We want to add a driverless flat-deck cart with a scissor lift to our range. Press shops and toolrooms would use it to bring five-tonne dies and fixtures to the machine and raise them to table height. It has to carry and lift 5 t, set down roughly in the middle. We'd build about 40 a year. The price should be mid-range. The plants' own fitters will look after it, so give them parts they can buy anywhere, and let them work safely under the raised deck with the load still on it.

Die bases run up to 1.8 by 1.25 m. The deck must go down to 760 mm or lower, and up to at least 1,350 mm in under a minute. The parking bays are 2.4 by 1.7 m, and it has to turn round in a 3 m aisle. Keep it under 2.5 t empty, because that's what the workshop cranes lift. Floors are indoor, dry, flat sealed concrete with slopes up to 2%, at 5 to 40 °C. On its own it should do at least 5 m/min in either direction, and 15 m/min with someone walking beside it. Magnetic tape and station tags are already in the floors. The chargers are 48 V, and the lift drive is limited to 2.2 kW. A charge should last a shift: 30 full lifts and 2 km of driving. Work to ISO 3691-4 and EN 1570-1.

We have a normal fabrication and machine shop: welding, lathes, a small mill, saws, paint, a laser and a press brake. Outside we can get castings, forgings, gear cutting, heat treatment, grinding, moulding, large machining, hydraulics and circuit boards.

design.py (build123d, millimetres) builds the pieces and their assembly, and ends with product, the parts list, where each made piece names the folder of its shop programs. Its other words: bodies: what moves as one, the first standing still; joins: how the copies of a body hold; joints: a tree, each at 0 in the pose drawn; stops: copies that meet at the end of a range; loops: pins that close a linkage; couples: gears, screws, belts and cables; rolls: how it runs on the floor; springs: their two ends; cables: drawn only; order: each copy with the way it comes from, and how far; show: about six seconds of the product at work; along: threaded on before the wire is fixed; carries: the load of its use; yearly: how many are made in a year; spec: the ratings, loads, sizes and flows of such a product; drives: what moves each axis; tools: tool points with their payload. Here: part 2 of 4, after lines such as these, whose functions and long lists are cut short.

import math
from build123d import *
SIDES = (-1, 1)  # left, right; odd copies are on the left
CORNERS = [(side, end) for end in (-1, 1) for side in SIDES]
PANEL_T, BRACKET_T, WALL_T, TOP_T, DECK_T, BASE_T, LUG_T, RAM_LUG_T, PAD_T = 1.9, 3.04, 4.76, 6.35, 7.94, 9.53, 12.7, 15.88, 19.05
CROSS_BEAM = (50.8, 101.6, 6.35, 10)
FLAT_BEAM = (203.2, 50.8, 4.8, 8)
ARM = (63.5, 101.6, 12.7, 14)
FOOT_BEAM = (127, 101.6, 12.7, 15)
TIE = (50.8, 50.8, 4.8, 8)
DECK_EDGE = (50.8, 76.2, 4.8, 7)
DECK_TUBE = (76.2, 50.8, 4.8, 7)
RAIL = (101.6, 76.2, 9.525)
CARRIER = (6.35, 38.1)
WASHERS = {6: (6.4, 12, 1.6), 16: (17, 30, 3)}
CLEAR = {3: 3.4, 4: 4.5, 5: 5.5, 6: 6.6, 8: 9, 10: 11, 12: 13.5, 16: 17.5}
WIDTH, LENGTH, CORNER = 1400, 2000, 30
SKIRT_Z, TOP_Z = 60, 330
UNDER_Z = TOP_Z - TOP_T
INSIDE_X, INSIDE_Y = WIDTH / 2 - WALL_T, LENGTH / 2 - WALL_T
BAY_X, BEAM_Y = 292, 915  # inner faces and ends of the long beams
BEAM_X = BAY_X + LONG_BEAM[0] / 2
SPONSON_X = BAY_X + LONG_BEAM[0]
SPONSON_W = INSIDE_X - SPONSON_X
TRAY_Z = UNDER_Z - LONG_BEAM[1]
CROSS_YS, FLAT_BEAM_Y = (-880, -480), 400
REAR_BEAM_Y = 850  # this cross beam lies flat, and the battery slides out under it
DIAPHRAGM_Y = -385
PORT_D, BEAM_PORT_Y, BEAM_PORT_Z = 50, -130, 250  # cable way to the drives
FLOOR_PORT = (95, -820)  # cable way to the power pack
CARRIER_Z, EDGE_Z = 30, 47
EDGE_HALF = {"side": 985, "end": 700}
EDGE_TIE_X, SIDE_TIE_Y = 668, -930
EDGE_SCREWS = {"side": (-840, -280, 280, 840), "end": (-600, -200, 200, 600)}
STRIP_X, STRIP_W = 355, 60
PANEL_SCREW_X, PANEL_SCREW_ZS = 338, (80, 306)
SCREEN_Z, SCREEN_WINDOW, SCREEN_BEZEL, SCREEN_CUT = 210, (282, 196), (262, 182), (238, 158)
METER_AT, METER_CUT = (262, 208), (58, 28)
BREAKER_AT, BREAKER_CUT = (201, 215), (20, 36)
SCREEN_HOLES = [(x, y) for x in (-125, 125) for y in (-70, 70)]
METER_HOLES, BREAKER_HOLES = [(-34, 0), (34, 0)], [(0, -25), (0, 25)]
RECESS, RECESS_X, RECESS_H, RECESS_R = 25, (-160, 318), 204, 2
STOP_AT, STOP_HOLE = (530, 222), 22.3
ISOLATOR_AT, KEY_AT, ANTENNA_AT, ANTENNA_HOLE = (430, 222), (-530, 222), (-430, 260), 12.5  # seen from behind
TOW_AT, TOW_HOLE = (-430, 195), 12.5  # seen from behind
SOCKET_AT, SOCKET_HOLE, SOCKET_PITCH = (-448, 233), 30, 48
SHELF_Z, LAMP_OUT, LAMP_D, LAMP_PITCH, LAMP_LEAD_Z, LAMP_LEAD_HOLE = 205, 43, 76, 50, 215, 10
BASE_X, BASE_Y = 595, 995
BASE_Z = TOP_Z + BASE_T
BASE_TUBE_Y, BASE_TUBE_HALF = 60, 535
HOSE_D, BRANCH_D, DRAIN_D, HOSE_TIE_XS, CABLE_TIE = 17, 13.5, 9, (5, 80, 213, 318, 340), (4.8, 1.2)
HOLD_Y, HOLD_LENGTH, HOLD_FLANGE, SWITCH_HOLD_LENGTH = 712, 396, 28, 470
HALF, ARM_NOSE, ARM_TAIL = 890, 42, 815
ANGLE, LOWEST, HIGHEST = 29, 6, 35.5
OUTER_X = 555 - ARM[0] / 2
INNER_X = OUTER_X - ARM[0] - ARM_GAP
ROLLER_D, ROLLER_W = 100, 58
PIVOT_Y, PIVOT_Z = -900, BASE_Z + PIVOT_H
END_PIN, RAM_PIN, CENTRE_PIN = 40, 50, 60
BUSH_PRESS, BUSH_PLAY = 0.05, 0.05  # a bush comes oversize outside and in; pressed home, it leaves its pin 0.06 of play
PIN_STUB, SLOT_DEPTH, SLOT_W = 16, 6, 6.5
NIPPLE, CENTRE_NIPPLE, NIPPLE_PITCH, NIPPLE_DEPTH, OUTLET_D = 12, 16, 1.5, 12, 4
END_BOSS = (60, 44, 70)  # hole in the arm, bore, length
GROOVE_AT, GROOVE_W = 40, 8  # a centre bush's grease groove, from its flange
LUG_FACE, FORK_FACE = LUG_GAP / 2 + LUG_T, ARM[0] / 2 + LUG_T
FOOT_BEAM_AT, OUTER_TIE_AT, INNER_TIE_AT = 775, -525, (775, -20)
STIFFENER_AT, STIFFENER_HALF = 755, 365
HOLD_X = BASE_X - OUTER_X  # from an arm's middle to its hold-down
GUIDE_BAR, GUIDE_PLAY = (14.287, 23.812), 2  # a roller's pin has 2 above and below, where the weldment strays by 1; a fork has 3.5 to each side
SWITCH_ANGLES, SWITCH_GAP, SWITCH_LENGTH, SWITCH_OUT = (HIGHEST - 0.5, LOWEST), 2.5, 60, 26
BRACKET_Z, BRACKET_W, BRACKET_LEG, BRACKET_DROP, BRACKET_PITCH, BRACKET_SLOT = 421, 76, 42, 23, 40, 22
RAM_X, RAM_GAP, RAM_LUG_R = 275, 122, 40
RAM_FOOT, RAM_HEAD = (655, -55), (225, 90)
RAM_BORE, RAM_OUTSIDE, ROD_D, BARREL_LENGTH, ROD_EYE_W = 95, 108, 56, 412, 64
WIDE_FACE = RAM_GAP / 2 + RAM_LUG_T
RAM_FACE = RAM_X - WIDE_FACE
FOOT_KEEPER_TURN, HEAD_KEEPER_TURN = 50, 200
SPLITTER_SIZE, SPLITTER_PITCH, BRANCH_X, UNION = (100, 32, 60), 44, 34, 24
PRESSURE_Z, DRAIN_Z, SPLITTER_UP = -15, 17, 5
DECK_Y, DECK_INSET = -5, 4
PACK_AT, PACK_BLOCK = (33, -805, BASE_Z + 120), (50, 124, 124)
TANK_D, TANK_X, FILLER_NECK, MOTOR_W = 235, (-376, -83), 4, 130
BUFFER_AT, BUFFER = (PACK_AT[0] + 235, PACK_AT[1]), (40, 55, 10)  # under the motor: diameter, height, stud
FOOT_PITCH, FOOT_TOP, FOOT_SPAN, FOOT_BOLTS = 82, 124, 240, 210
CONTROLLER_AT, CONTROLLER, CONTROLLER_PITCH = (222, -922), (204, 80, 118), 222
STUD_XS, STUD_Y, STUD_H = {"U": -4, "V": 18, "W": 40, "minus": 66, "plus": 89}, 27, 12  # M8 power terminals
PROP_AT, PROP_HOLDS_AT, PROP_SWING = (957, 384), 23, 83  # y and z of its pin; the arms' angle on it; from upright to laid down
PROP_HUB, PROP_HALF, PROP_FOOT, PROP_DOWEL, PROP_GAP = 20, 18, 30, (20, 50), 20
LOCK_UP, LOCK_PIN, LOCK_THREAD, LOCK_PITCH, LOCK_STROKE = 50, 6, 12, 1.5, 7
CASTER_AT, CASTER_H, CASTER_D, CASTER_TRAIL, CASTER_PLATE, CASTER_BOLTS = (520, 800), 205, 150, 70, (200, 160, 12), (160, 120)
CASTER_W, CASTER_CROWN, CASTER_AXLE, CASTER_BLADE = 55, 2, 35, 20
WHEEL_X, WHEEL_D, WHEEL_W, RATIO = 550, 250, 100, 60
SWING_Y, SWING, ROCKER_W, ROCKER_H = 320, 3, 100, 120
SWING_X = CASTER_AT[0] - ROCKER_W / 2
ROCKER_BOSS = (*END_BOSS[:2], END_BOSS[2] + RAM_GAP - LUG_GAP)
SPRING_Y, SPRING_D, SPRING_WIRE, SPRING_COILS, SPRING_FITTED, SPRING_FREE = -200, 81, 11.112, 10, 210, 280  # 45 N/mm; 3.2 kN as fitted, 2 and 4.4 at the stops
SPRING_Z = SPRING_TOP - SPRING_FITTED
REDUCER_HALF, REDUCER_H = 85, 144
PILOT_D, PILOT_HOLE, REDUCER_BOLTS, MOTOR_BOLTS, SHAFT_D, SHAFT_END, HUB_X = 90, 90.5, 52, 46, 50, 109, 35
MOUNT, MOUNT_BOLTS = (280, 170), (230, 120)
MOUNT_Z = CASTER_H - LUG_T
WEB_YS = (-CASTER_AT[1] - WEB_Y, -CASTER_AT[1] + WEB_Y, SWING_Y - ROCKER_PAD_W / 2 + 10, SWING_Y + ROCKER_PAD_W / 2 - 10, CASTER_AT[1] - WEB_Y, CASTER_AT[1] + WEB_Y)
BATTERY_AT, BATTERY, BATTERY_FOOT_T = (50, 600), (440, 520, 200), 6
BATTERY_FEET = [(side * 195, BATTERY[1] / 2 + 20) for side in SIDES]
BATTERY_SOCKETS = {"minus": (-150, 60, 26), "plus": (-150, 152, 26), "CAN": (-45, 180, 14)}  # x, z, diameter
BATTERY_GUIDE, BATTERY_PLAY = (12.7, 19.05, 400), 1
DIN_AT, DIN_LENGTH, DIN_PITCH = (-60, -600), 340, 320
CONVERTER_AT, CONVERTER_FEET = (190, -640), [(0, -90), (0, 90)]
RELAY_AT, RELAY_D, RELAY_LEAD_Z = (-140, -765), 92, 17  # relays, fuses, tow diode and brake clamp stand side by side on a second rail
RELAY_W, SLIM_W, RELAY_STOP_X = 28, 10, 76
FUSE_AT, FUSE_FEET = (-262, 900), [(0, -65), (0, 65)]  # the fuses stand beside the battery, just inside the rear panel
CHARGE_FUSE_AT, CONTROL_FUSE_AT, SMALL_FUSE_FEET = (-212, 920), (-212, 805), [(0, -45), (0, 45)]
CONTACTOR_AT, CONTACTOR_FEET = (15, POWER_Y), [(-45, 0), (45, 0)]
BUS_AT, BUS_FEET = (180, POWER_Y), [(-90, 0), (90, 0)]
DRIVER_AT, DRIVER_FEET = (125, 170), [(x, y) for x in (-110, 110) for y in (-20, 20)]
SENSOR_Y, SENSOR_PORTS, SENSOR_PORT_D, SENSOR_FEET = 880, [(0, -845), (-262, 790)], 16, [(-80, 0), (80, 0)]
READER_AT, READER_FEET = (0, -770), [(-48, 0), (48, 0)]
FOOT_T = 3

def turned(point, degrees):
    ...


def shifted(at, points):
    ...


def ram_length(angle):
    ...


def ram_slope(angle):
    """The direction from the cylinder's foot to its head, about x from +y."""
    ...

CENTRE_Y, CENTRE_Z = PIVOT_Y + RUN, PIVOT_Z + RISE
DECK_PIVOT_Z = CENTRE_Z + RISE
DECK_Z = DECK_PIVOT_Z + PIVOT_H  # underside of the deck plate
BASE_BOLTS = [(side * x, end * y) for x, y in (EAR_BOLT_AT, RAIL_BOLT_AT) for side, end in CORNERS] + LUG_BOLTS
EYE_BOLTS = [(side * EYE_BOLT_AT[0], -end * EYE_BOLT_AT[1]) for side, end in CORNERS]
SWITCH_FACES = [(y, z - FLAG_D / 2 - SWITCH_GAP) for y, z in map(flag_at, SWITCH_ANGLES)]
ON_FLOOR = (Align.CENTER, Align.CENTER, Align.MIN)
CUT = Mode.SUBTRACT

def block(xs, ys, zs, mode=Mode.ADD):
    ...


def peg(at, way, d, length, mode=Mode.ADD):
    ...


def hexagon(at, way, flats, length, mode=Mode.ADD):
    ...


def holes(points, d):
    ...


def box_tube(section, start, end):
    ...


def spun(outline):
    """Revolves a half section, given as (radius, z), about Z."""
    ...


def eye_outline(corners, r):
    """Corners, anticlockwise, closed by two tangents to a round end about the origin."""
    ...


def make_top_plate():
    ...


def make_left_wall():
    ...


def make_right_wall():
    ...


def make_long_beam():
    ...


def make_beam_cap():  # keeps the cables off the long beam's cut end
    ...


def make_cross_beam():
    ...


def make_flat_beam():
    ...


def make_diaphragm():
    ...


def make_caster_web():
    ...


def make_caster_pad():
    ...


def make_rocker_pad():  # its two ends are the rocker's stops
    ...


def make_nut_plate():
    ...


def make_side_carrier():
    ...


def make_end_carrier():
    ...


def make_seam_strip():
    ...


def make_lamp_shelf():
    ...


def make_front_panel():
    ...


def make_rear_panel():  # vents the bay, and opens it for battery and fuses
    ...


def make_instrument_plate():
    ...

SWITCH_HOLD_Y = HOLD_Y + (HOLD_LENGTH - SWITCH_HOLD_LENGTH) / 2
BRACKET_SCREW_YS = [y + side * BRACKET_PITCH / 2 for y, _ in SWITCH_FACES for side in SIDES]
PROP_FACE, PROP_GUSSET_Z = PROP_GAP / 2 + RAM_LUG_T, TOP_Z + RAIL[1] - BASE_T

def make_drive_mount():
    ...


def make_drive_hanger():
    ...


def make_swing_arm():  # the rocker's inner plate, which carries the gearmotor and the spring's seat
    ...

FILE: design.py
# ---------------------------------------------------------------- Bought: standard parts

def make_cap_screw(d, length):
    head, key = {5: (8.5, 4), 6: (10, 5), 8: (13, 6), 10: (16, 8), 12: (18, 10), 16: (24, 14)}[d]
    with BuildPart() as screw:
        spun([(0, -length), (d / 2 - 0.6, -length), (d / 2, 0.6 - length), (d / 2, 0), (head / 2, 0), (head / 2, 0.9 * d), (head / 2 - 0.1 * d, d), (0, d)])
        hexagon((0, 0, d), (0, 0, -1), key, 0.55 * d, CUT)
    return screw.part


def make_button_screw(d, length):
    head, high, key = {3: (5.7, 1.65, 2), 4: (7.6, 2.2, 2.5), 5: (9.5, 2.75, 3), 6: (10.5, 3.3, 4), 8: (14, 4.4, 5)}[d]
    with BuildPart() as screw:
        spun([(0, -length), (0.4 * d, -length), (d / 2, 0.1 * d - length), (d / 2, 0), (head / 2, 0), (head / 2, 0.15 * high), (0.43 * head, 0.48 * high), (0.23 * head, high), (0, high)])
        hexagon((0, 0, high), (0, 0, -1), key, 0.6 * high, CUT)
    return screw.part


def make_hex_bolt(d, length):
    flats, high = {12: (18, 7.5), 16: (24, 10)}[d]
    with BuildPart() as bolt:
        spun([(0, -length), (d / 2 - 0.6, -length), (d / 2, 0.6 - length), (d / 2, 0), (0, 0)])
        hexagon((0, 0, 0), (0, 0, 1), flats, high)
    return bolt.part


def make_washer(d):  # ISO 7089
    bore, outside, thickness = WASHERS[d]
    with BuildPart() as washer:
        Cylinder(outside / 2, thickness, align=ON_FLOOR)
        Hole(bore / 2)
    return washer.part


def make_dowel():
    d, length = PROP_DOWEL
    with BuildPart() as dowel:
        Cylinder(d / 2, length, align=ON_FLOOR)
        chamfer(dowel.edges().filter_by(GeomType.CIRCLE), 2)
    return dowel.part


def make_plunger_body():  # from the lug's outer face
    with BuildPart() as body:
        peg((0, 0, 0), (0, 0, -1), LOCK_THREAD, 15)
        hexagon((0, 0, 0), (0, 0, 1), 14, 8)
        peg((0, 0, -15), (0, 0, 1), LOCK_PIN + 0.05, 23, CUT)
        peg((0, 0, -10), (0, 0, 1), 8.6, 4 + LOCK_STROKE, CUT)
    return body.part


def make_plunger_pin():  # its spring, inside the body, pushes it home
    r, tip = LOCK_PIN / 2, -15 - LOCK_STROKE
    with BuildPart() as plunger:
        spun([(0, tip), (r - 0.5, tip), (r, tip + 0.5), (r, -10), (4.2, -10), (4.2, -6), (r, -6), (r, 8.5), (7, 8.5), (7, 18), (12.5, 22), (12.5, 26), (8, 29), (0, 29)])
    return plunger.part


def make_eye_bolt():  # DIN 580 M16
    with BuildPart() as bolt:
        spun([(0, -27), (8, -27), (8, 0), (17.5, 0), (17.5, 6), (10, 12), (0, 12)])
        with Locations(Plane.XZ.shift_origin((0, 0, 30.5))):
            Torus(24.5, 7)
        block((-20, 20), (-20, 20), (-2, 0), CUT)
        peg((0, 0, -3), (0, 0, 1), 16, 3)
    return bolt.part


def make_nipple(d):  # DIN 71412 A head
    with BuildPart() as nipple:
        spun([(0, -7), (d / 2, -7), (d / 2, 0), (2.4, 0), (2.4, 6.5), (3.25, 8), (2.2, 10), (0, 10)])
        hexagon((0, 0, 0), (0, 0, 1), {12: 14, 16: 17}[d], 4)
    return nipple.part


def make_angled_nipple():  # DIN 71412 C, its head along X
    with BuildPart() as nipple:
        peg((0, 0, 0), (0, 0, -1), NIPPLE, 7)
        hexagon((0, 0, 0), (0, 0, 1), 14, 11)
        peg((0, 0, 6), (1, 0, 0), 4.8, 12)
        with Locations((13, 0, 6)):
            Sphere(3.25)
    return nipple.part


def make_bush(size, seat, flange, flange_t, length, grooved=False):
    r, b = (seat + BUSH_PRESS) / 2, (size + BUSH_PLAY) / 2
    with BuildPart() as bush:
        spun([(b, -length), (r - 0.5, -length), (r, 1.2 - length), (r, 0), (flange / 2, 0), (flange / 2, flange_t), (b + 1, flange_t), (b, flange_t - 1)])
        if grooved:
            peg((0, 0, -GROOVE_AT - GROOVE_W / 2), (0, 0, 1), size + 1.6, GROOVE_W, CUT)
    return bush.part


# ---------------------------------------------------------------- Bought: hydraulics. The cylinders lie along Y, with their pins along X.

PISTON_AT, PISTON_LENGTH, END_ROOM, PORT_OUT, DRAIN_OUT, ROD_NECK = 58, 50, 2, 78, 69, 62
# The ports lie at the bore's two ends, half in base and gland, so that the piston never shuts them
RAM_PORT = PISTON_AT - END_ROOM
DRAIN_PORT = PISTON_AT + ram_length(HIGHEST) - ram_length(LOWEST) + PISTON_LENGTH + END_ROOM
RAM_WAY, UNION_WAY, DRAIN_WAY, WAY_END = 8, 6, 4, 38  # the oil ways' diameters, and how near the axis they end


def make_cylinder_barrel():
    with BuildPart() as barrel:
        peg((0, 30, 0), (0, 1, 0), RAM_OUTSIDE, BARREL_LENGTH - 30)
        chamfer(barrel.edges().filter_by(GeomType.CIRCLE), 5)
        peg((0.5 - RAM_GAP / 2, 0, 0), (1, 0, 0), 76, RAM_GAP - 1)
        hexagon((RAM_OUTSIDE / 2 - 3, RAM_PORT, 0), (1, 0, 0), 22, PORT_OUT - RAM_OUTSIDE / 2 + 14)  # G3/8 burst valve, with an elbow toward the rod
        hexagon((PORT_OUT, RAM_PORT, 0), (0, 1, 0), 17, UNION)
        hexagon((RAM_OUTSIDE / 2 - 3, DRAIN_PORT, 0), (1, 0, 0), 14, DRAIN_OUT - RAM_OUTSIDE / 2 + 3)
        peg((-RAM_GAP, 0, 0), (1, 0, 0), RAM_PIN + 0.05, 2 * RAM_GAP, CUT)
        peg((0, RAM_PORT, 0), (0, 1, 0), RAM_BORE, DRAIN_PORT - RAM_PORT, CUT)
        peg((0, PISTON_AT, 0), (0, 1, 0), ROD_D + 0.1, BARREL_LENGTH, CUT)
        peg((WAY_END, RAM_PORT, 0), (1, 0, 0), RAM_WAY, PORT_OUT + RAM_WAY / 2 - WAY_END, CUT)
        peg((PORT_OUT, RAM_PORT, 0), (0, 1, 0), UNION_WAY, UNION, CUT)
        peg((WAY_END, DRAIN_PORT, 0), (1, 0, 0), DRAIN_WAY, DRAIN_OUT - WAY_END, CUT)
    return barrel.part


def make_cylinder_rod():
    tail = PISTON_AT - ram_length(LOWEST)
    with BuildPart() as rod:
        peg((0, tail, 0), (0, 1, 0), ROD_D, -tail - ROD_NECK)
        peg((0, tail, 0), (0, 1, 0), RAM_BORE - 0.1, PISTON_LENGTH)
    return rod.part


def make_rod_eye():
    with BuildPart() as eye:
        peg((-ROD_EYE_W / 2, 0, 0), (1, 0, 0), 72, ROD_EYE_W)
        peg((0, -ROD_NECK, 0), (0, 1, 0), ROD_EYE_W - 2, ROD_NECK)
        peg((-ROD_EYE_W, 0, 0), (1, 0, 0), RAM_PIN + 0.05, 2 * ROD_EYE_W, CUT)
    return eye.part


def make_splitter():
    """Pressure below, with three unions forward; drain above, with one forward and one to each side."""
    w, d, h = SPLITTER_SIZE
    with BuildPart() as splitter:
        block((-w / 2, w / 2), (-d, 0), (-h / 2, h / 2))
        hexagon((0, -d, PRESSURE_Z), (0, -1, 0), 22, UNION)
        hexagon((0, -d, DRAIN_Z), (0, -1, 0), 14, UNION)
        for side in SIDES:
            hexagon((side * BRANCH_X, -d, PRESSURE_Z), (0, -1, 0), 17, UNION)
            hexagon((side * w / 2, -d / 2, DRAIN_Z), (side, 0, 0), 14, UNION)
            peg((side * SPLITTER_PITCH / 2, 0, SPLITTER_UP), (0, -1, 0), CLEAR[6], d, CUT)
    return splitter.part


def make_pack_block():
    """Gear pump, check, relief, flow and lowering valves; G3/8 ports."""
    x, y, z = (size / 2 for size in PACK_BLOCK)
    with BuildPart() as manifold:
        Box(*PACK_BLOCK)
        chamfer(manifold.edges().filter_by(Axis.X), 8)
        hexagon((0, -25, z), (0, 0, 1), 27, 14)  # relief valve
        peg((0, -25, z + 14), (0, 0, 1), 18, 14)
        hexagon((0, -25, z + 7), (1, 0, 0), 12, 30)  # gauge coupling, with its cap
        peg((30, -25, z + 7), (1, 0, 0), 13, 12)
        hexagon((0, 30, z), (0, 0, 1), 24, 18)  # lowering valve
        peg((0, 30, z + 18), (0, 0, 1), 38, 40)
        hexagon((0, 30, z + 58), (0, 0, 1), 16, 9)
        hexagon((0, -y, 25), (0, -1, 0), 22, 8)  # check valve
        hexagon((0, -y, -20), (0, -1, 0), 19, 8)  # flow valve
        hexagon((0, y, 30), (0, 1, 0), 22, 26)  # pressure union
        for side in SIDES:
            peg((0, side * FOOT_PITCH / 2, -z), (0, 0, 1), 10, 20, CUT)
    return manifold.part


FILLER_X, RETURN_X, TANK_SEAM_X = -133, -296, -238
TANK_PLUGS = [(-340, 12), (FILLER_X, 38)]  # along the tank, and degrees forward from its top
GLAND_XS = {phase: CONTROLLER_AT[0] + STUD_XS[phase] - PACK_AT[0] for phase in "UVW"}


def make_pack_tank():
    with BuildPart() as tank:
        peg((TANK_X[0], 0, 0), (1, 0, 0), TANK_D, TANK_X[1] - TANK_X[0])
        fillet(tank.edges().filter_by(GeomType.CIRCLE), 16)
        peg((TANK_X[1], 0, 0), (1, 0, 0), 165, -PACK_BLOCK[0] / 2 - TANK_X[1])
        peg((-PACK_BLOCK[0] / 2, 0, 0), (-1, 0, 0), 174, 12)
        peg((FILLER_X, 0, 0), (0, 0, 1), 30, TANK_D / 2 + FILLER_NECK)
        peg((RETURN_X, 0, 0), (0, 0, 1), 26, TANK_D / 2 + 3)
        peg((TANK_SEAM_X - 2, 0, 0), (1, 0, 0), TANK_D + 2, 4)  # weld seam
        for x, lean in TANK_PLUGS:
            peg((x, 0, 0), (0, *turned((0, 1), lean)), 20, TANK_D / 2 + 2)
    return tank.part


def make_tank_plug():
    with BuildPart() as plug:
        Cylinder(9, 2, align=ON_FLOOR)
        hexagon((0, 0, 2), (0, 0, 1), 13, 7)
    return plug.part


def make_filler_cap():
    with BuildPart() as cap:
        Cylinder(23, 14, align=ON_FLOOR)
        fillet(cap.edges().sort_by(Axis.Z)[-1], 4)
        with PolarLocations(24, 12):
            Cylinder(2.5, 14, align=ON_FLOOR, mode=CUT)
    return cap.part


def make_return_elbow():
    with BuildPart() as elbow:
        hexagon((0, 0, 0), (0, 0, 1), 19, 6)
        peg((0, 0, 6), (0, 0, 1), 16, 14)
        peg((0, 0, 13), (-1, 0, 0), 12, 16)
    return elbow.part


def make_motor_buffer():
    d, height, stud = BUFFER
    with BuildPart() as buffer:
        Cylinder(d / 2, height, align=ON_FLOOR)
        peg((0, 0, 0), (0, 0, -1), 8, stud)
    return buffer.part


def make_pump_motor():
    start, half = PACK_BLOCK[0] / 2, MOTOR_W / 2
    with BuildPart() as motor:
        block((110, 305), (-half, half), (-half, half))
        chamfer(motor.edges().filter_by(Axis.X), 20)
        for k in (-30, -15, 0, 15, 30):  # cooling grooves
            block((130, 290), (-half, 4 - half), (k - 3, k + 3), CUT)
            block((130, 290), (half - 4, half), (k - 3, k + 3), CUT)
        block((98, 110), (-half, half), (-half, half))
        peg((start, 0, 0), (1, 0, 0), 104, 98 - start)
        peg((start, 0, 0), (1, 0, 0), 120, 10)
        peg((305, 0, 0), (1, 0, 0), 112, 40)
        chamfer(motor.edges().sort_by(Axis.X)[-1], 5)
        block((170, 262), (-22, 30), (half, half + 18))  # terminal box
        for x in GLAND_XS.values():
            peg((x, -22, half + 9), (0, -1, 0), 15, 14)
        peg((325, 0, 50), (0, 0, 1), 18, 22)  # encoder socket
        for y, z in CORNERS:
            hexagon((110, y * (half - 8), z * (half - 8)), (1, 0, 0), 10, 6)
    return motor.part


# ---------------------------------------------------------------- Bought: wheels and gearmotors. The output lies along Z, from the mounting face.

INPUT_Z, MOTOR_PILOT, MOTOR_FLANGE, MOTOR_END, BRAKE_END, ENCODER_END = -60, 95, 95, 285, 335, 365
MOTOR_SOCKETS = {"power": (73, 250), "brake": (63, 310), "encoder": (50, 350)}  # above and along the motor's axis
KEY = (14, 9, 70, 5.5)  # DIN 6885 A: width, height, length, depth in the shaft


def make_reducer_case():
    with BuildPart() as case:
        block((-REDUCER_HALF, REDUCER_HALF), (-REDUCER_H / 2, REDUCER_H / 2), (2 * INPUT_Z, 0))
        fillet(case.edges().filter_by(Axis.Z), 12)
        peg((0, 0, 0), (0, 0, 1), PILOT_D - 0.1, 16)
        chamfer(case.edges().sort_by(Axis.Z)[-1], 1)
        peg((0, 0, -100), (0, 0, 1), 124, 88, CUT)
        peg((0, 0, -112), (0, 0, 1), 60.1, 130, CUT)
        peg((0, 0, INPUT_Z), (-1, 0, 0), 37, REDUCER_HALF, CUT)
        peg((-65.9, 0, INPUT_Z), (-1, 0, 0), 46.1, 11.2, CUT)  # input bearing
        peg((-REDUCER_HALF, 0, INPUT_Z), (1, 0, 0), MOTOR_PILOT, 4, CUT)
        for x, y in CORNERS:
            peg((x * REDUCER_BOLTS, y * REDUCER_BOLTS, 0), (0, 0, -1), 12, 22, CUT)
            peg((-REDUCER_HALF, x * MOTOR_BOLTS, INPUT_Z + y * MOTOR_BOLTS), (1, 0, 0), 8, 18, CUT)
    return case.part


def make_reducer_input():
    with BuildPart() as pinion:
        spun([(0, 32), (18, 32), (18, 66), (23, 66), (23, 77), (18, 77), (18, 80), (10.5, 80), (9.5, 79), (9.5, 44), (0, 44)])
        block((-3, 3), (0, 12.3), (44, 80), CUT)
    return pinion.part


def make_reducer_output():
    with BuildPart() as shaft:
        r = SHAFT_D / 2 - 0.01
        spun([(0, -111), (30, -111), (30, -41), (60, -41), (60, -12.5), (30, -12.5), (30, HUB_X), (r, HUB_X), (r, SHAFT_END - 1), (r - 1, SHAFT_END), (0, SHAFT_END)])
        with BuildSketch(Plane((0, SHAFT_D / 2 - KEY[3], (HUB_X + SHAFT_END) / 2), x_dir=(0, 0, 1), z_dir=(0, 1, 0))):
            SlotOverall(KEY[2], KEY[0])
        extrude(amount=KEY[1], mode=CUT)
        peg((0, 0, SHAFT_END), (0, 0, -1), 12, 30, CUT)
    return shaft.part


def make_wheel_key():
    with BuildPart() as key:
        with BuildSketch(Plane((0, 0, 0), x_dir=(0, 0, 1), z_dir=(0, 1, 0))):
            SlotOverall(KEY[2], KEY[0])
        extrude(amount=KEY[1])
    return key.part


def make_drive_motor():
    with BuildPart() as stator:
        block((-55, 55), (-55, 55), (MOTOR_FLANGE, MOTOR_END))
        chamfer(stator.edges().filter_by(Axis.Z), 30)
        block((-55, 55), (-55, 55), (REDUCER_HALF, MOTOR_FLANGE))
        peg((0, 0, REDUCER_HALF), (0, 0, -1), MOTOR_PILOT - 0.05, 3)
        peg((0, *MOTOR_SOCKETS["power"]), (0, -1, 0), 28, 20)
        for x, y in CORNERS:
            peg((x * MOTOR_BOLTS, y * MOTOR_BOLTS, REDUCER_HALF), (0, 0, 1), CLEAR[8], MOTOR_FLANGE - REDUCER_HALF, CUT)
        peg((0, 0, 110), (0, 0, 1), 61, 150, CUT)
        peg((0, 0, 0), (0, 0, 1), 20.1, MOTOR_END, CUT)
    return stator.part


def make_drive_rotor():
    with BuildPart() as rotor:
        spun([(0, 45), (9.49, 45), (9.49, 80), (10, 80), (10, 110.5), (30, 110.5), (30, 259.5), (10, 259.5), (10, ENCODER_END - 10), (0, ENCODER_END - 10)])
        block((-2.99, 2.99), (0, 12), (48, 76))  # 6 x 6 key
    return rotor.part


def make_drive_brake():
    with BuildPart() as brake:
        peg((0, 0, MOTOR_END), (0, 0, 1), 102, BRAKE_END - MOTOR_END)
        peg((0, *MOTOR_SOCKETS["brake"]), (0, -1, 0), 14, 18)
        peg((0, 0, 0), (0, 0, 1), 20.1, BRAKE_END, CUT)
    return brake.part


def make_drive_encoder():
    with BuildPart() as encoder:
        peg((0, 0, BRAKE_END), (0, 0, 1), 70, ENCODER_END - BRAKE_END)
        peg((0, *MOTOR_SOCKETS["encoder"]), (0, -1, 0), 16, 20)
        peg((0, 0, 0), (0, 0, 1), 20.1, ENCODER_END - 8, CUT)
    return encoder.part


TREAD = (WHEEL_X - SWING_X - WHEEL_W / 2, WHEEL_X - SWING_X + WHEEL_W / 2)
CORE_R, HUB_END = WHEEL_D / 2 - 20, SHAFT_END + 1


def make_wheel_core():
    (z0, z1), r = TREAD, SHAFT_D / 2
    with BuildPart() as core:
        spun([(r + 1, HUB_X), (44, HUB_X), (46, 68), (92, 68), (94, z0), (CORE_R, z0), (CORE_R, z1), (94, z1), (92, 90), (46, 90), (44, HUB_END), (r, HUB_END), (r, HUB_X + 1)])
        block((-KEY[0] / 2 - 0.02, KEY[0] / 2 + 0.02), (0, r + 3.8), (0, z1), CUT)
    return core.part


def make_wheel_tyre():
    z0, z1 = TREAD
    with BuildPart() as tyre:
        spun([(CORE_R, z0), (WHEEL_D / 2 - 4, z0), (WHEEL_D / 2, z0 + 4), (WHEEL_D / 2, z1 - 4), (WHEEL_D / 2 - 4, z1), (CORE_R, z1)])
    return tyre.part


def make_caster_plate():
    w, d, t = CASTER_PLATE
    with BuildPart() as plate:
        with BuildSketch(Plane.XY.offset(CASTER_H - t)):
            RectangleRounded(w, d, 15)
            with GridLocations(*CASTER_BOLTS, 2, 2):
                Circle(CLEAR[16] / 2, mode=CUT)
        extrude(amount=t)
        spun([(0, 166), (45, 166), (45, 176), (30, 176), (30, CASTER_H - t), (0, CASTER_H - t)])
    return plate.part


def make_caster_fork():
    top, blade, end = CASTER_H - CASTER_PLATE[2] - 0.1, 157 - CASTER_D / 2, CASTER_BLADE / 2 + CASTER_W - 7.5
    with BuildPart() as fork:
        spun([(0, 156), (60, 156), (68, 164), (68, top), (30.1, top), (30.1, 176.1), (45.1, 176.1), (45.1, 165.9), (0, 165.9)])
        with BuildSketch(Plane.YZ):
            with Locations((CASTER_TRAIL, CASTER_D / 2)):
                add(eye_outline([(55 - CASTER_TRAIL, blade), (-55 - CASTER_TRAIL, blade)], 34))
        extrude(amount=CASTER_BLADE / 2 - 0.5, both=True)
        for side in SIDES:  # the axle, and a nut at each end
            peg((0, CASTER_TRAIL, CASTER_D / 2), (side, 0, 0), CASTER_AXLE - 0.05, end)
            hexagon((side * end, CASTER_TRAIL, CASTER_D / 2), (side, 0, 0), 46, 7)
    return fork.part


def make_caster_wheel():
    """The two wheels of a caster turn on their own, and their crowned treads scrub little as it swivels."""
    r, half, bore = CASTER_D / 2, CASTER_W / 2, CASTER_AXLE / 2
    with BuildPart() as wheel:
        with BuildSketch(Plane.XZ):
            with BuildLine():
                Polyline((r - CASTER_CROWN, half), (55, half), (52, half - 8), (bore, half - 8), (bore, -half), (r - CASTER_CROWN, -half))
                ThreePointArc((r - CASTER_CROWN, -half), (r, 0), (r - CASTER_CROWN, half))
            make_face()
        revolve(axis=Axis.Z)
    return wheel.part


# ---------------------------------------------------------------- Bought: controls and electrics

BEZEL_T, BEZEL_THREAD = 8, 7


def bezel_holes(points):
    for x, y in points:
        peg((x, y, 0), (0, 0, 1), 3, BEZEL_THREAD, CUT)


GLASS, GLASS_UP = (194, 116), 15


def make_touchscreen():
    with BuildPart() as screen:
        with BuildSketch():
            RectangleRounded(*SCREEN_BEZEL, 5)
        extrude(amount=BEZEL_T)
        chamfer(screen.edges().group_by(Axis.Z)[-1], 2)
        with Locations((0, GLASS_UP, 5)):
            Box(GLASS[0] + 3, GLASS[1] + 3, 3, align=ON_FLOOR, mode=CUT)
        block((-SCREEN_CUT[0] / 2 + 1, SCREEN_CUT[0] / 2 - 1), (-SCREEN_CUT[1] / 2 + 1, SCREEN_CUT[1] / 2 - 1), (-34, 0))
        block((-76, -44), (-56, -44), (-40, -34))  # D-sub socket
        bezel_holes(SCREEN_HOLES)
    return screen.part


def make_screen_glass():
    with BuildPart() as glass:
        with Locations((0, GLASS_UP, 6)):
            Box(*GLASS, 1.5, align=ON_FLOOR)
    return glass.part


def make_screen_gasket():
    with BuildPart() as gasket:
        with Locations((0, GLASS_UP, 5)):
            Box(GLASS[0] + 3, GLASS[1] + 3, 1, align=ON_FLOOR)
            Box(GLASS[0] - 8, GLASS[1] - 8, 1, align=ON_FLOOR, mode=CUT)
    return gasket.part


def make_meter():
    with BuildPart() as meter:
        block((-39, 39), (-20, 20), (0, BEZEL_T))
        block((-20, 20), (-12, 12), (7, BEZEL_T), CUT)
        block((-28, 28), (-13, 13), (-30, 0))
        bezel_holes(METER_HOLES)
    return meter.part


def make_meter_display():
    with BuildPart() as display:
        block((-20, 20), (-12, 12), (7, 7.6))
    return display.part


def make_breaker():
    with BuildPart() as breaker:
        block((-13, 13), (-31, 31), (0, BEZEL_T))
        block((-11, 11), (-18, 24), (BEZEL_T, 14))
        block((-9, 9), (-17, 17), (-45, 0))
        block((-8, 8), (-14, -2), (14, 22))
        bezel_holes(BREAKER_HOLES)
    return breaker.part


def make_stop_button():
    with BuildPart() as button:
        spun([(0, -20), (11, -20), (11, 0), (15, 0), (15, 9), (11, 9), (11, 20), (23, 22), (23, 31), (17, 36), (0, 38)])
    return button.part


def make_stop_contacts():
    with BuildPart() as contacts:
        hexagon((0, 0, 0), (0, 0, -1), 30, 10)
        block((-15, 15), (-20, 20), (-42, -10))
        peg((0, 0, 0), (0, 0, -1), 22, 20, CUT)
    return contacts.part


def make_release_key():
    with BuildPart() as switch:
        spun([(0, -20), (11, -20), (11, 0), (15, 0), (15, 9), (11, 12), (0, 12)])
        block((-1.2, 1.2), (-11, 11), (12, 34))
    return switch.part


def make_isolator_knob():
    with BuildPart() as knob:
        spun([(0, -20), (11, -20), (11, 0), (30, 0), (30, 8), (22, 14), (0, 14)])
        block((-6, 6), (-28, 28), (8, 34))
        peg((-6, 18, 24), (1, 0, 0), 8, 12, CUT)  # for a padlock
    return knob.part


ISOLATOR_STUDS, ISOLATOR_DEPTH = (-18, 18), 44


def make_isolator():
    with BuildPart() as switch:
        block((-32, 32), (-32, 32), (-ISOLATOR_DEPTH, 0))
        fillet(switch.edges().filter_by(Axis.Z), 8)
        peg((0, 0, 0), (0, 0, -1), 22, 20, CUT)
        for y in ISOLATOR_STUDS:
            hexagon((-32, y, -ISOLATOR_DEPTH + 12), (-1, 0, 0), 17, 12)
    return switch.part


def make_antenna():
    with BuildPart() as antenna:
        spun([(0, -16), (6, -16), (6, 0), (25, 0), (25, 10), (20, 22), (0, 24)])
    return antenna.part


def make_tow_socket():
    with BuildPart() as socket:
        spun([(0, -16), (6, -16), (6, 0), (8, 0), (8, 16), (6, 18), (0, 18)])
        hexagon((0, 0, 0), (0, 0, 1), 18, 4)
    return socket.part


def make_charge_socket():
    with BuildPart() as socket:
        with BuildSketch():
            SlotOverall(SOCKET_PITCH + 12, 14)
            Circle(19)
            holes([(side * SOCKET_PITCH / 2, 0) for side in SIDES], CLEAR[4])
        extrude(amount=3)
        spun([(0, -32), (14.5, -32), (14.5, 3), (17, 3), (17, 13), (14, 16), (0, 16)])
    return socket.part


def make_lamp_base():
    with BuildPart() as base:
        Cylinder(LAMP_D / 2, 16, align=ON_FLOOR)
        peg((0, 0, 16), (0, 0, -1), LAMP_D - 8, 4, CUT)
        for side in SIDES:
            peg((0, side * LAMP_PITCH / 2, 0), (0, 0, 1), 4, 11, CUT)
    return base.part


def make_lamp_dome():
    with BuildPart() as dome:
        peg((0, 0, 16), (0, 0, 1), LAMP_D - 3, 42)
        fillet(dome.edges().sort_by(Axis.Z)[-1], 14)
        peg((0, 0, 16), (0, 0, -1), LAMP_D - 8, 4)
    return dome.part


EDGE_DEPTH, EDGE_H, EDGE_NOSE, EDGE_R = {"end": 46, "side": 30}, 18, 22, 17  # an end edge gives by 24 before a lamp or button is reached


def edge_rail(where):
    with BuildPart() as rail:
        block((-EDGE_HALF[where], EDGE_HALF[where]), (-EDGE_DEPTH[where], 0), (-EDGE_H / 2, EDGE_H / 2))
        for x in EDGE_SCREWS[where]:
            peg((x, 0, 0), (0, -1, 0), 6, 12, CUT)
    return rail.part


def edge_outline(back):
    return eye_outline([(back, -EDGE_H / 2), (back, EDGE_H / 2)], EDGE_R)


def edge_rubber(where):
    with BuildPart() as rubber:
        with BuildSketch(Plane.YZ):
            with Locations((-EDGE_NOSE - EDGE_DEPTH[where], 0)):
                add(edge_outline(EDGE_NOSE))
                Circle(EDGE_R - 5, mode=CUT)
        extrude(amount=EDGE_HALF[where], both=True)
    return rubber.part


def cable_tie(inside):
    with BuildPart() as tie:
        with BuildSketch(Plane.YZ):
            add(inside)
            offset(amount=CABLE_TIE[1])
            add(inside, mode=CUT)
        extrude(amount=CABLE_TIE[0] / 2, both=True)
    return tie.part


def make_edge_tie(where):
    return cable_tie(edge_outline(EDGE_NOSE + EDGE_DEPTH[where]))


HOSE_UP, DRAIN_UP = 6, -8  # above the base tube's middle


def make_hose_tie():
    w, h, _, r = TIE
    with BuildSketch() as inside:
        with BuildLine():
            FilletPolyline((w / 2, -h / 2), (w / 2, h / 2), (-w / 2, h / 2), (-w / 2 - HOSE_D - 1, HOSE_UP + 10), (-w / 2 - HOSE_D - 1, DRAIN_UP - 4), (-w / 2, -h / 2), radius=r - 1, close=True)
        make_face()
    return cable_tie(inside.sketch)


def make_band(d):
    """A cable tie round a hose or a bundle of wires, with its head."""
    with BuildPart() as band:
        Cylinder(d / 2 + CABLE_TIE[1], CABLE_TIE[0])
        block((-3, 3), (d / 2, d / 2 + 6), (-3.5, 3.5))
        Hole(d / 2)
    return band.part

def make_wire_connector():
    with BuildPart() as connector:
        Box(34, 11, 18)
        block((0, 17), (-7, 7), (-10, 10))
        Box(34, 5, 11, mode=CUT)
    return connector.part


def make_wire_splice():
    with BuildPart() as splice:
        peg((-20, 0, 0), (1, 0, 0), 11, 40)
        peg((-20, 0, 0), (1, 0, 0), 3, 40, CUT)
    return splice.part


def make_tube_plug(section):
    w, h, wall, r = section
    with BuildPart() as plug:
        with BuildSketch(Plane.YZ):
            RectangleRounded(w, h, r)
        extrude(amount=3)
        box_tube((w - 2 * wall, h - 2 * wall, 2, r - wall), -12, 0)
    return plug.part


def make_grommet(d, length):
    with BuildPart() as grommet:
        spun([(d / 2 - 2, -length), (d / 2 - 0.5, -length), (d / 2, 1 - length), (d / 2, 0), (d / 2 + 3, 0), (d / 2 + 3, 2), (d / 2 - 1, 2), (d / 2 - 2, 1)])
    return grommet.part


def make_end_edge_rail():
    return edge_rail("end")


def make_side_edge_rail():
    return edge_rail("side")


def make_end_edge():
    return edge_rubber("end")


def make_side_edge():
    return edge_rubber("side")


def footed_case(size, feet):
    """A case on a flange with M5 holes."""
    reach = [max(size[k] / 2, *(abs(foot[k]) + 7 for foot in feet)) for k in (0, 1)]
    Box(*size, align=ON_FLOOR)
    block((-reach[0], reach[0]), (-reach[1], reach[1]), (0, FOOT_T))
    for x, y in feet:
        peg((x, y, 0), (0, 0, 1), CLEAR[5], FOOT_T, CUT)


def make_pump_controller():
    w, d, h = CONTROLLER
    with BuildPart() as case:
        footed_case(CONTROLLER, [(side * CONTROLLER_PITCH / 2, 0) for side in SIDES])
        for k in range(5):  # status lamps
            peg((26 + 13 * k, -d / 2, h - 18), (0, 1, 0), 6, 3, CUT)
        for k in range(6):  # vents
            block((w / 2 - 2, w / 2), (-28, 28), (30 + 12 * k, 34 + 12 * k), CUT)
        for x in STUD_XS.values():  # under their boots
            peg((x, STUD_Y, h), (0, 0, 1), 18, STUD_H)
    return case.part


def make_controller_terminals():
    with BuildPart() as strip:
        block((-85, 75), (-14, 10), (0, 14))
        for k in range(15):
            peg((-75 + 10 * k, -8, 14), (0, 0, -1), 5, 4, CUT)
    return strip.part


def make_proximity_switch():
    with BuildPart() as switch:
        peg((0, 0, 0), (0, 0, -1), 12, SWITCH_LENGTH)
    return switch.part


def make_switch_nut():
    with BuildPart() as nut:
        hexagon((0, 0, 0), (0, 0, 1), 18, 6)
        Hole(6)
    return nut.part


def make_battery():
    w, d, h = BATTERY
    with BuildPart() as battery:
        Box(*BATTERY, align=ON_FLOOR)
        fillet(battery.edges().filter_by(Axis.Y).group_by(Axis.Z)[-1], 6)
        for x, z, size in BATTERY_SOCKETS.values():
            peg((x, d / 2, z), (0, 1, 0), size, 22)
        block((0, 140), (d / 2, d / 2 + 45), (100, 115))  # handle
        block((12, 128), (d / 2, d / 2 + 33), (100, 115), CUT)
        for x, y in BATTERY_FEET:
            block((x - 20, x + 20), (d / 2, y + 15), (0, BATTERY_FOOT_T))
            peg((x, y, 0), (0, 0, 1), CLEAR[6], BATTERY_FOOT_T, CUT)
    return battery.part


def make_fuse():
    with BuildPart() as holder:
        footed_case((44, 110, 40), FUSE_FEET)
        for y in (-35, 35):
            hexagon((0, y, 40), (0, 0, 1), 13, 10)
    return holder.part


def make_small_fuse():
    with BuildPart() as holder:
        footed_case((30, 70, 40), SMALL_FUSE_FEET)
        for y in (-15, 15):
            hexagon((0, y, 40), (0, 0, 1), 8, 10)
    return holder.part


def make_contactor():
    with BuildPart() as contactor:
        footed_case((68, 68, 30), CONTACTOR_FEET)
        peg((0, 0, 30), (0, 0, 1), 66, 40)
        for y in (-18, 18):
            hexagon((0, y, 70), (0, 0, 1), 13, 10)
    return contactor.part


def make_precharge_module():
    with BuildPart() as module:
        footed_case((68, 50, 36), CONTACTOR_FEET)
        block((-26, 26), (-8, 8), (36, 46))
    return module.part


def make_bus_block():
    with BuildPart() as bus:
        footed_case((160, 60, 44), BUS_FEET)
        with Locations((0, 0, 44)), GridLocations(30, 30, 5, 2):
            Cylinder(8, 6, align=ON_FLOOR)
    return bus.part


def make_wheel_driver():
    with BuildPart() as driver:
        footed_case((200, 70, 215), DRIVER_FEET)
        with Locations((0, 35, 15)), GridLocations(16, 1, 12, 1):
            Box(8, 36, 200, align=ON_FLOOR, mode=CUT)
        for z in (60, 130):  # plug-in terminals
            block((-85, 85), (-47, -35), (z - 9, z + 9))
    return driver.part


def make_converter():
    with BuildPart() as converter:
        footed_case((100, 160, 45), CONVERTER_FEET)
        for y in (-65, 65):
            block((-35, 35), (y - 8, y + 8), (45, 55))
    return converter.part


def make_din_rail():  # EN 60715, 35 x 7.5
    with BuildPart() as rail:
        with BuildSketch(Plane.YZ):
            Polygon((-13.5, 0), (13.5, 0), (13.5, 6.5), (17.5, 6.5), (17.5, 7.5), (12.5, 7.5), (12.5, 1), (-12.5, 1), (-12.5, 7.5), (-17.5, 7.5), (-17.5, 6.5), (-13.5, 6.5), align=None)
        extrude(amount=DIN_LENGTH / 2, both=True)
        for side in SIDES:
            peg((side * DIN_PITCH / 2, 0, 0), (0, 0, 1), CLEAR[5], 1, CUT)
    return rail.part


def din_module(w, d, h):
    with BuildPart() as module:
        block((-w / 2, w / 2), (-d / 2, d / 2), (4, h))
        block((-w / 2, w / 2), (-d / 2 + 18, d / 2 - 18), (h, h + 12))
        block((-w, w), (-17.5, 17.5), (6.5, 7.5), CUT)
        block((-w, w), (-15.5, 15.5), (0, 7), CUT)
    return module.part


def make_plc():
    return din_module(150, 90, 60)


def make_safety_controller():
    return din_module(68, 100, 100)


def make_radio():
    return din_module(60, 90, 55)


def make_rail_stop():
    return din_module(8, 50, 30)


def make_relay():
    return din_module(RELAY_W, RELAY_D, 60)


def make_rail_fuse():
    return din_module(SLIM_W, RELAY_D, 45)


def make_tow_diode():
    return din_module(SLIM_W, RELAY_D, 45)


def make_brake_clamp():
    return din_module(SLIM_W, RELAY_D, 45)


def make_guide_sensor():
    with BuildPart() as sensor:
        block((-70, 70), (-15, 15), (0, 28))
        block((-88, 88), (-15, 15), (0, FOOT_T))
        for x, y in SENSOR_FEET:
            peg((x, y, 0), (0, 0, 1), CLEAR[5], FOOT_T, CUT)
    return sensor.part


def make_tag_reader():
    with BuildPart() as reader:
        footed_case((80, 80, 28), READER_FEET)
    return reader.part


# ---------------------------------------------------------------- Places

INNER = Pos(0, CENTRE_Y, CENTRE_Z) * Rot(ANGLE, 0, 0)  # y along the arms, z above them
OUTER = Pos(0, CENTRE_Y, CENTRE_Z) * Rot(-ANGLE, 0, 0)
LENGTHWISE, FLIP, UPRIGHT = Rot(0, 0, 90), Rot(180, 0, 0), Plane.XZ.location
FRONT = Pos(0, -LENGTH / 2, 0) * UPRIGHT  # z out of the front face
ENDS = (FRONT, Rot(0, 0, 180) * FRONT)
INSTRUMENTS = FRONT * Pos(0, 0, -RECESS)
PACK = Pos(*PACK_AT)
RETURN = PACK * Pos(RETURN_X, 0, TANK_D / 2 + 3) * Rot(0, 0, 45)
SPLITTER = OUTER * Pos(0, FOOT_BEAM_AT - FOOT_BEAM[0] / 2, 0)
BASE_TUBE = Pos(0, BASE_TUBE_Y, TOP_Z + RAIL[2] + TIE[1] / 2)
STIFFENER = OUTER * Pos(0, STIFFENER_AT, (FOOT_BEAM[1] + TIE[1]) / 2)
DECK_FRAME = Pos(0, DECK_Y, DECK_Z - DECK_EDGE[1] / 2)
RIB_Z = DECK_Z - DECK_TUBE[1] / 2


def across(side, x, y=0, z=0, turn=0, way=1):
    """Z points outboard (way -1: inboard) and X to the rear, turned about the vehicle's x."""
    return Pos(side * x, y, z) * Rot(turn, 0, 0) * Plane((0, 0, 0), x_dir=(0, 1, 0), z_dir=(side * way, 0, 0)).location


def on_edge(side, x, thickness, y=0, z=0, turn=0):
    """A plate that stands lengthwise, with its inboard face at x."""
    return across(1, x if side > 0 else -x - thickness, y, z, turn)


def pair(side, x, gap, thickness, y=0, z=0, turn=0):
    return [on_edge(side, face, thickness, y, z, turn) for face in (x - gap / 2 - thickness, x + gap / 2)]


def handed(side, thickness):
    """Turns a flat piece over for the left side."""
    return Location() if side > 0 else Pos(0, 0, thickness) * Rot(0, 180, 0)


def spot(place, x=0, y=0, z=0):
    return tuple((place * Pos(x, y, z)).position)


def facing(place, x, y, z):
    return tuple(Vector(spot(place, x, y, z)) - place.position)


# A pin's seat: on the face that carries the keeper, Z out of that face, X toward the keeper
END_SEATS = ([across(s, INNER_X - LUG_FACE, PIVOT_Y, PIVOT_Z, -90, -1) for s in SIDES]  # 1, 2: base pivots
             + [across(s, OUTER_X - LUG_FACE, PIVOT_Y, DECK_PIVOT_Z, 90, -1) for s in SIDES]  # 3, 4: deck pivots
             + [OUTER * across(s, OUTER_X - FORK_FACE, HALF, way=-1) for s in SIDES]  # 5, 6: lower rollers
             + [INNER * across(s, INNER_X - FORK_FACE, HALF, way=-1) for s in SIDES]  # 7, 8: upper rollers
             + [across(s, CASTER_AT[0] + WIDE_FACE, SWING_Y, WHEEL_D / 2, 90) for s in SIDES])  # 9, 10: rockers
RAM_SEATS = [frame * across(s, RAM_FACE, *at, turn, -1) for frame, at, turn in ((OUTER, RAM_FOOT, FOOT_KEEPER_TURN), (INNER, RAM_HEAD, HEAD_KEEPER_TURN)) for s in SIDES]
CENTRE_SEATS = [OUTER * across(s, OUTER_X + ARM[0] / 2 + LUG_T) for s in SIDES]
KEPT = [(seat, END_PIN) for seat in END_SEATS] + [(seat, RAM_PIN) for seat in RAM_SEATS]
HUB_SIZES = [(LUG_FACE, END_BOSS[2])] * 4 + [(FORK_FACE, ROLLER_W)] * 4 + [(WIDE_FACE, ROCKER_BOSS[2])] * 2
HUBS = [(seat * Pos(0, 0, -face), width) for seat, (face, width) in zip(END_SEATS, HUB_SIZES)]
BOSSES = [hub * Pos(0, 0, -width / 2) for hub, width in HUBS]
CENTRE_BOSSES = [INNER * across(s, INNER_X - ARM[0] / 2) for s in SIDES]
ANGLED_NIPPLES = [seat * Pos(0, 0, PIN_STUB) * Rot(0, 0, -135 * s) for seat, s in zip(END_SEATS, SIDES)]  # up and to the rear, clear of tank and controller
RAM_TURNS = {s: Rot(ram_slope(ANGLE), 0, 0) * Rot(0, 90 + 90 * s, 0) for s in SIDES}  # ports inboard
BARRELS = [Pos(spot(OUTER, s * RAM_X, *RAM_FOOT)) * RAM_TURNS[s] for s in SIDES]
RODS = [Pos(spot(INNER, s * RAM_X, *RAM_HEAD)) * RAM_TURNS[s] for s in SIDES]
OUTPUTS = [across(s, SWING_X, 0, WHEEL_D / 2) for s in SIDES]
MOTORS = [Pos(s * (SWING_X + INPUT_Z), 0, WHEEL_D / 2) * UPRIGHT for s in SIDES]
CASTERS = [Pos(s * CASTER_AT[0], e * CASTER_AT[1], 0) for s, e in CORNERS]
ROCKERS = [Pos(s * CASTER_AT[0], SWING_Y, WHEEL_D / 2) for s in SIDES]
MOUNTS = [Pos(s * CASTER_AT[0], SWING_Y, MOUNT_Z) for s in SIDES]
SPRINGS = [Pos(s * WHEEL_X, SPRING_Y, SPRING_Z) for s in SIDES]
RAILS = [Pos(s * BASE_X, 0, TOP_Z) * Rot(0, 0, 90 * s) for s in SIDES]
PROPS = [on_edge(s, OUTER_X - PAD_T / 2, PAD_T, *PROP_AT) for s in SIDES]
LOCKS = [across(s, OUTER_X - PROP_FACE, PROP_AT[0], PROP_AT[1] + LOCK_UP, way=-1) for s in SIDES]
LAMPS = [Pos(s * (WIDTH - CORNER) / 2, (CORNER - LENGTH) / 2, SHELF_Z) * Rot(0, 0, 45 * s - 90) * Pos(LAMP_OUT, 0, 0) for s in SIDES]
EDGES = {"end": [Rot(0, 0, turn) * Pos(0, -INSIDE_Y, EDGE_Z) for turn in (0, 180)], "side": [Rot(0, 0, 90 * s) * Pos(0, -INSIDE_X, EDGE_Z) for s in SIDES]}
STOPS = [end * Pos(*STOP_AT) for end in ENDS]
ISOLATOR, RELEASE, ANTENNA, TOW = (ENDS[1] * Pos(*place) for place in (ISOLATOR_AT, KEY_AT, ANTENNA_AT, TOW_AT))
BASE_HOLDS = [Pos(s * BASE_X, y, BASE_Z) * Rot(0, 0, 90 * s) for s, y in zip(SIDES, (SWITCH_HOLD_Y, HOLD_Y))]
DECK_HOLDS = [Pos(s * (INNER_X + HOLD_X), HOLD_Y, DECK_Z) * Rot(0, 180, 0) * Rot(0, 0, -90 * s) for s in SIDES]
GUIDE_OFF = END_PIN / 2 + GUIDE_PLAY
PIN_GUIDES = ([Pos(s * (BASE_X - RAIL[2] - GUIDE_BAR[0] / 2), HOLD_Y, PIVOT_Z - GUIDE_OFF - GUIDE_BAR[1] / 2) * LENGTHWISE for s in SIDES]
              + [Pos(s * (INNER_X + HOLD_X - GUIDE_BAR[1] / 2), HOLD_Y, DECK_PIVOT_Z + GUIDE_OFF + GUIDE_BAR[0] / 2) * LENGTHWISE * Rot(90, 0, 0) for s in SIDES])
SWITCHES = [Pos(-BASE_X - WALL_T - SWITCH_OUT, *face) for face in SWITCH_FACES]  # 1 stops the pump at the top, 2 reports the deck down
BRACKETS = [Pos(-BASE_X - WALL_T, y, BRACKET_Z) * Rot(0, 0, -90) * Rot(0, turn, 0) for (y, _), turn in zip(SWITCH_FACES, (0, 180))]
BRACKET_SEATS = [across(-1, BASE_X + WALL_T + BRACKET_T, y, BRACKET_Z) for y in BRACKET_SCREW_YS]
BATTERY_GUIDES = [Pos(*BATTERY_AT, TRAY_Z + BATTERY_GUIDE[1] / 2) * Rot(0, 0, turn) * Pos(along, -(size + BATTERY_GUIDE[0]) / 2 - BATTERY_PLAY, 0)
                  for turn, along, size in ((-90, -130, BATTERY[0]), (90, 130, BATTERY[0]), (0, 0, BATTERY[1]))]
SENSORS = [Pos(0, e * SENSOR_Y, TRAY_Z - TOP_T) * FLIP for e in SIDES]
READER = Pos(*READER_AT, TRAY_Z - TOP_T) * FLIP

if __name__ == "__main__":
    def copies_of(piece, places):
        return [place * piece for place in places]

    assembly = Compound(children=[
        Pos(0, 0, UNDER_Z) * make_top_plate(),  # Top plate-1
        Pos(0, 0, SKIRT_Z) * make_left_wall(),  # Left wall-1
        Pos(0, 0, SKIRT_Z) * make_right_wall(),  # Right wall-1
        *copies_of(make_long_beam(), [Pos(s * BEAM_X, 0, (UNDER_Z + TRAY_Z) / 2) * LENGTHWISE for s in SIDES]),  # Long beam
        *copies_of(make_beam_cap(), [Rot(0, 0, turn) * Pos(s * BEAM_X, -BEAM_Y, (UNDER_Z + TRAY_Z) / 2) * UPRIGHT for turn in (0, 180) for s in SIDES]),  # Beam cap
        *copies_of(make_cross_beam(), [Pos(0, y, UNDER_Z - CROSS_BEAM[1] / 2) for y in CROSS_YS] + [Pos(0, REAR_BEAM_Y, UNDER_Z - CROSS_BEAM[0] / 2) * Rot(90, 0, 0)]),  # Cross beam
        Pos(0, FLAT_BEAM_Y, UNDER_Z - FLAT_BEAM[1] / 2) * make_flat_beam(),  # Flat beam-1
        *copies_of(make_diaphragm(), [Pos(s * (SPONSON_X + SPONSON_W / 2), DIAPHRAGM_Y + TOP_T / 2, (UNDER_Z + TRAY_Z) / 2) * UPRIGHT for s in SIDES]),  # Diaphragm
        *copies_of(make_caster_web(), [Pos(s * (SPONSON_X + SPONSON_W / 2), y + BASE_T / 2, (UNDER_Z + CASTER_H + PAD_T) / 2) * UPRIGHT for y in WEB_YS for s in SIDES]),  # Caster web
        *copies_of(make_caster_pad(), [caster * Pos(0, 0, CASTER_H) * Rot(0, 0, 90 - 90 * s) for caster, (s, _) in zip(CASTERS, CORNERS)]),  # Caster pad
        *copies_of(make_rocker_pad(), [mount * Pos(0, 0, LUG_T) * Rot(0, 0, 90 - 90 * s) for mount, s in zip(MOUNTS, SIDES)]),  # Rocker pad
        *copies_of(make_nut_plate(), [Pos(x, y, UNDER_Z - PAD_T) for x, y in BASE_BOLTS + EYE_BOLTS]),  # Nut plate
        *copies_of(make_side_carrier(), EDGES["side"]),  # Side carrier
        *copies_of(make_end_carrier(), EDGES["end"]),  # End carrier
        *copies_of(make_seam_strip(), [end * Pos(s * STRIP_X, 0, -WALL_T - TOP_T) * handed(s, TOP_T) for end in ENDS for s in SIDES]),  # Seam strip
        *copies_of(make_lamp_shelf(), [lamp * Pos(0, 0, -TOP_T) for lamp in LAMPS]),  # Lamp shelf
        FRONT * Pos(0, 0, -WALL_T) * make_front_panel(),  # Front panel-1
        ENDS[1] * Pos(0, 0, -WALL_T) * make_rear_panel(),  # Rear panel-1
        *copies_of(make_button_screw(6, 12), [end * Pos(s * PANEL_SCREW_X, z) for end in ENDS for s in SIDES for z in PANEL_SCREW_ZS]),  # Panel screw
        INSTRUMENTS * Pos(0, SCREEN_Z, -PANEL_T) * make_instrument_plate(),  # Instrument plate-1
        INSTRUMENTS * Pos(0, SCREEN_Z) * make_touchscreen(),  # Touchscreen-1
        INSTRUMENTS * Pos(0, SCREEN_Z) * make_screen_glass(),  # Screen glass-1
        INSTRUMENTS * Pos(0, SCREEN_Z) * make_screen_gasket(),  # Screen gasket-1
        INSTRUMENTS * Pos(*METER_AT) * make_meter(),  # Battery meter-1
        INSTRUMENTS * Pos(*METER_AT) * make_meter_display(),  # Meter display-1
        INSTRUMENTS * Pos(*BREAKER_AT) * make_breaker(),  # Breaker-1
        *copies_of(make_button_screw(3, 8), [INSTRUMENTS * Pos(x, y, -PANEL_T) * FLIP for x, y in shifted((0, SCREEN_Z), SCREEN_HOLES) + shifted(METER_AT, METER_HOLES) + shifted(BREAKER_AT, BREAKER_HOLES)]),  # Instrument screw
        *copies_of(make_stop_button(), STOPS),  # Stop button
        *copies_of(make_stop_contacts(), [stop * Pos(0, 0, -WALL_T) for stop in STOPS]),  # Stop contacts
        RELEASE * make_release_key(),  # Release key-1
        RELEASE * Pos(0, 0, -WALL_T) * make_stop_contacts(),  # Key contacts-1
        ISOLATOR * make_isolator_knob(),  # Isolator knob-1
        ISOLATOR * Pos(0, 0, -WALL_T) * make_isolator(),  # Isolator-1
        ANTENNA * make_antenna(),  # Antenna-1
        ANTENNA * Pos(0, 0, -WALL_T) * FLIP * make_switch_nut(),  # Antenna nut-1
        TOW * make_tow_socket(),  # Tow socket-1
        TOW * Pos(0, 0, -WALL_T) * FLIP * make_switch_nut(),  # Tow socket nut-1
        FRONT * Pos(*SOCKET_AT) * make_charge_socket(),  # Charge socket-1
        *copies_of(make_button_screw(4, 8), [FRONT * Pos(SOCKET_AT[0] + s * SOCKET_PITCH / 2, SOCKET_AT[1], 3) for s in SIDES]),  # Socket screw
        *copies_of(make_lamp_base(), LAMPS),  # Lamp base
        *copies_of(make_lamp_dome(), LAMPS),  # Lamp dome
        *copies_of(make_button_screw(4, 16), [lamp * Pos(0, s * LAMP_PITCH / 2, -TOP_T) * FLIP for lamp in LAMPS for s in SIDES]),  # Lamp screw
        *copies_of(make_end_edge_rail(), EDGES["end"]),  # End edge rail
        *copies_of(make_end_edge(), EDGES["end"]),  # End safety edge
        *copies_of(make_side_edge_rail(), EDGES["side"]),  # Side edge rail
        *copies_of(make_side_edge(), EDGES["side"]),  # Side safety edge
        *copies_of(make_button_screw(6, 16), [edge * Pos(x, CARRIER[0], 0) * Rot(-90, 0, 0) for where in EDGES for edge in EDGES[where] for x in EDGE_SCREWS[where]]),  # Edge screw
        *copies_of(make_edge_tie("end"), [EDGES["end"][0] * Pos(s * EDGE_TIE_X, -EDGE_NOSE - EDGE_DEPTH["end"], 0) for s in SIDES]),  # Edge tie
        *copies_of(make_edge_tie("side"), [edge * Pos(s * SIDE_TIE_Y, -EDGE_NOSE - EDGE_DEPTH["side"], 0) for edge, s in zip(EDGES["side"], SIDES)]),  # Side edge tie
        *copies_of(make_grommet(PORT_D, 16), [across(s, x, BEAM_PORT_Y, BEAM_PORT_Z, way=way) for s in SIDES for x, way in ((BAY_X, -1), (SPONSON_X, 1))] + [Pos(*FLOOR_PORT, BASE_Z)]),  # Port grommet
        *copies_of(make_grommet(SENSOR_PORT_D, 7), [Pos(*port, TRAY_Z) for port in SENSOR_PORTS]),  # Tray grommet
        *copies_of(make_grommet(LAMP_LEAD_HOLE, 5), [lamp * across(-1, LAMP_OUT + WALL_T, 0, LAMP_LEAD_Z - SHELF_Z) for lamp in LAMPS]),  # Lamp grommet
        *copies_of(make_eye_bolt(), [Pos(x, y, TOP_Z) for x, y in EYE_BOLTS]),  # Eye bolt

        *copies_of(make_caster_plate(), CASTERS),  # Caster plate
        *copies_of(make_caster_fork(), CASTERS),  # Caster fork
        *copies_of(make_caster_wheel(), [caster * across(s, (CASTER_BLADE + CASTER_W) / 2, CASTER_TRAIL, CASTER_D / 2) for caster in CASTERS for s in SIDES]),  # Caster wheel
        *copies_of(make_hex_bolt(16, 30), [caster * Pos(x * CASTER_BOLTS[0] / 2, y * CASTER_BOLTS[1] / 2, CASTER_H - CASTER_PLATE[2]) * FLIP for caster in CASTERS for x, y in CORNERS]),  # Caster bolt

        *copies_of(make_drive_mount(), MOUNTS),  # Drive mount
        *copies_of(make_cap_screw(16, 30), [mount * Pos(x * MOUNT_BOLTS[0] / 2, y * MOUNT_BOLTS[1] / 2, 0) * FLIP for mount in MOUNTS for x, y in CORNERS]),  # Mount bolt
        *copies_of(make_drive_hanger(), [place for s in SIDES for place in pair(s, CASTER_AT[0], RAM_GAP, RAM_LUG_T, SWING_Y, WHEEL_D / 2, 90)]),  # Drive hanger
        *copies_of(make_swing_arm(), [on_edge(s, SWING_X, PAD_T, SWING_Y, WHEEL_D / 2) for s in SIDES]),  # Swing arm
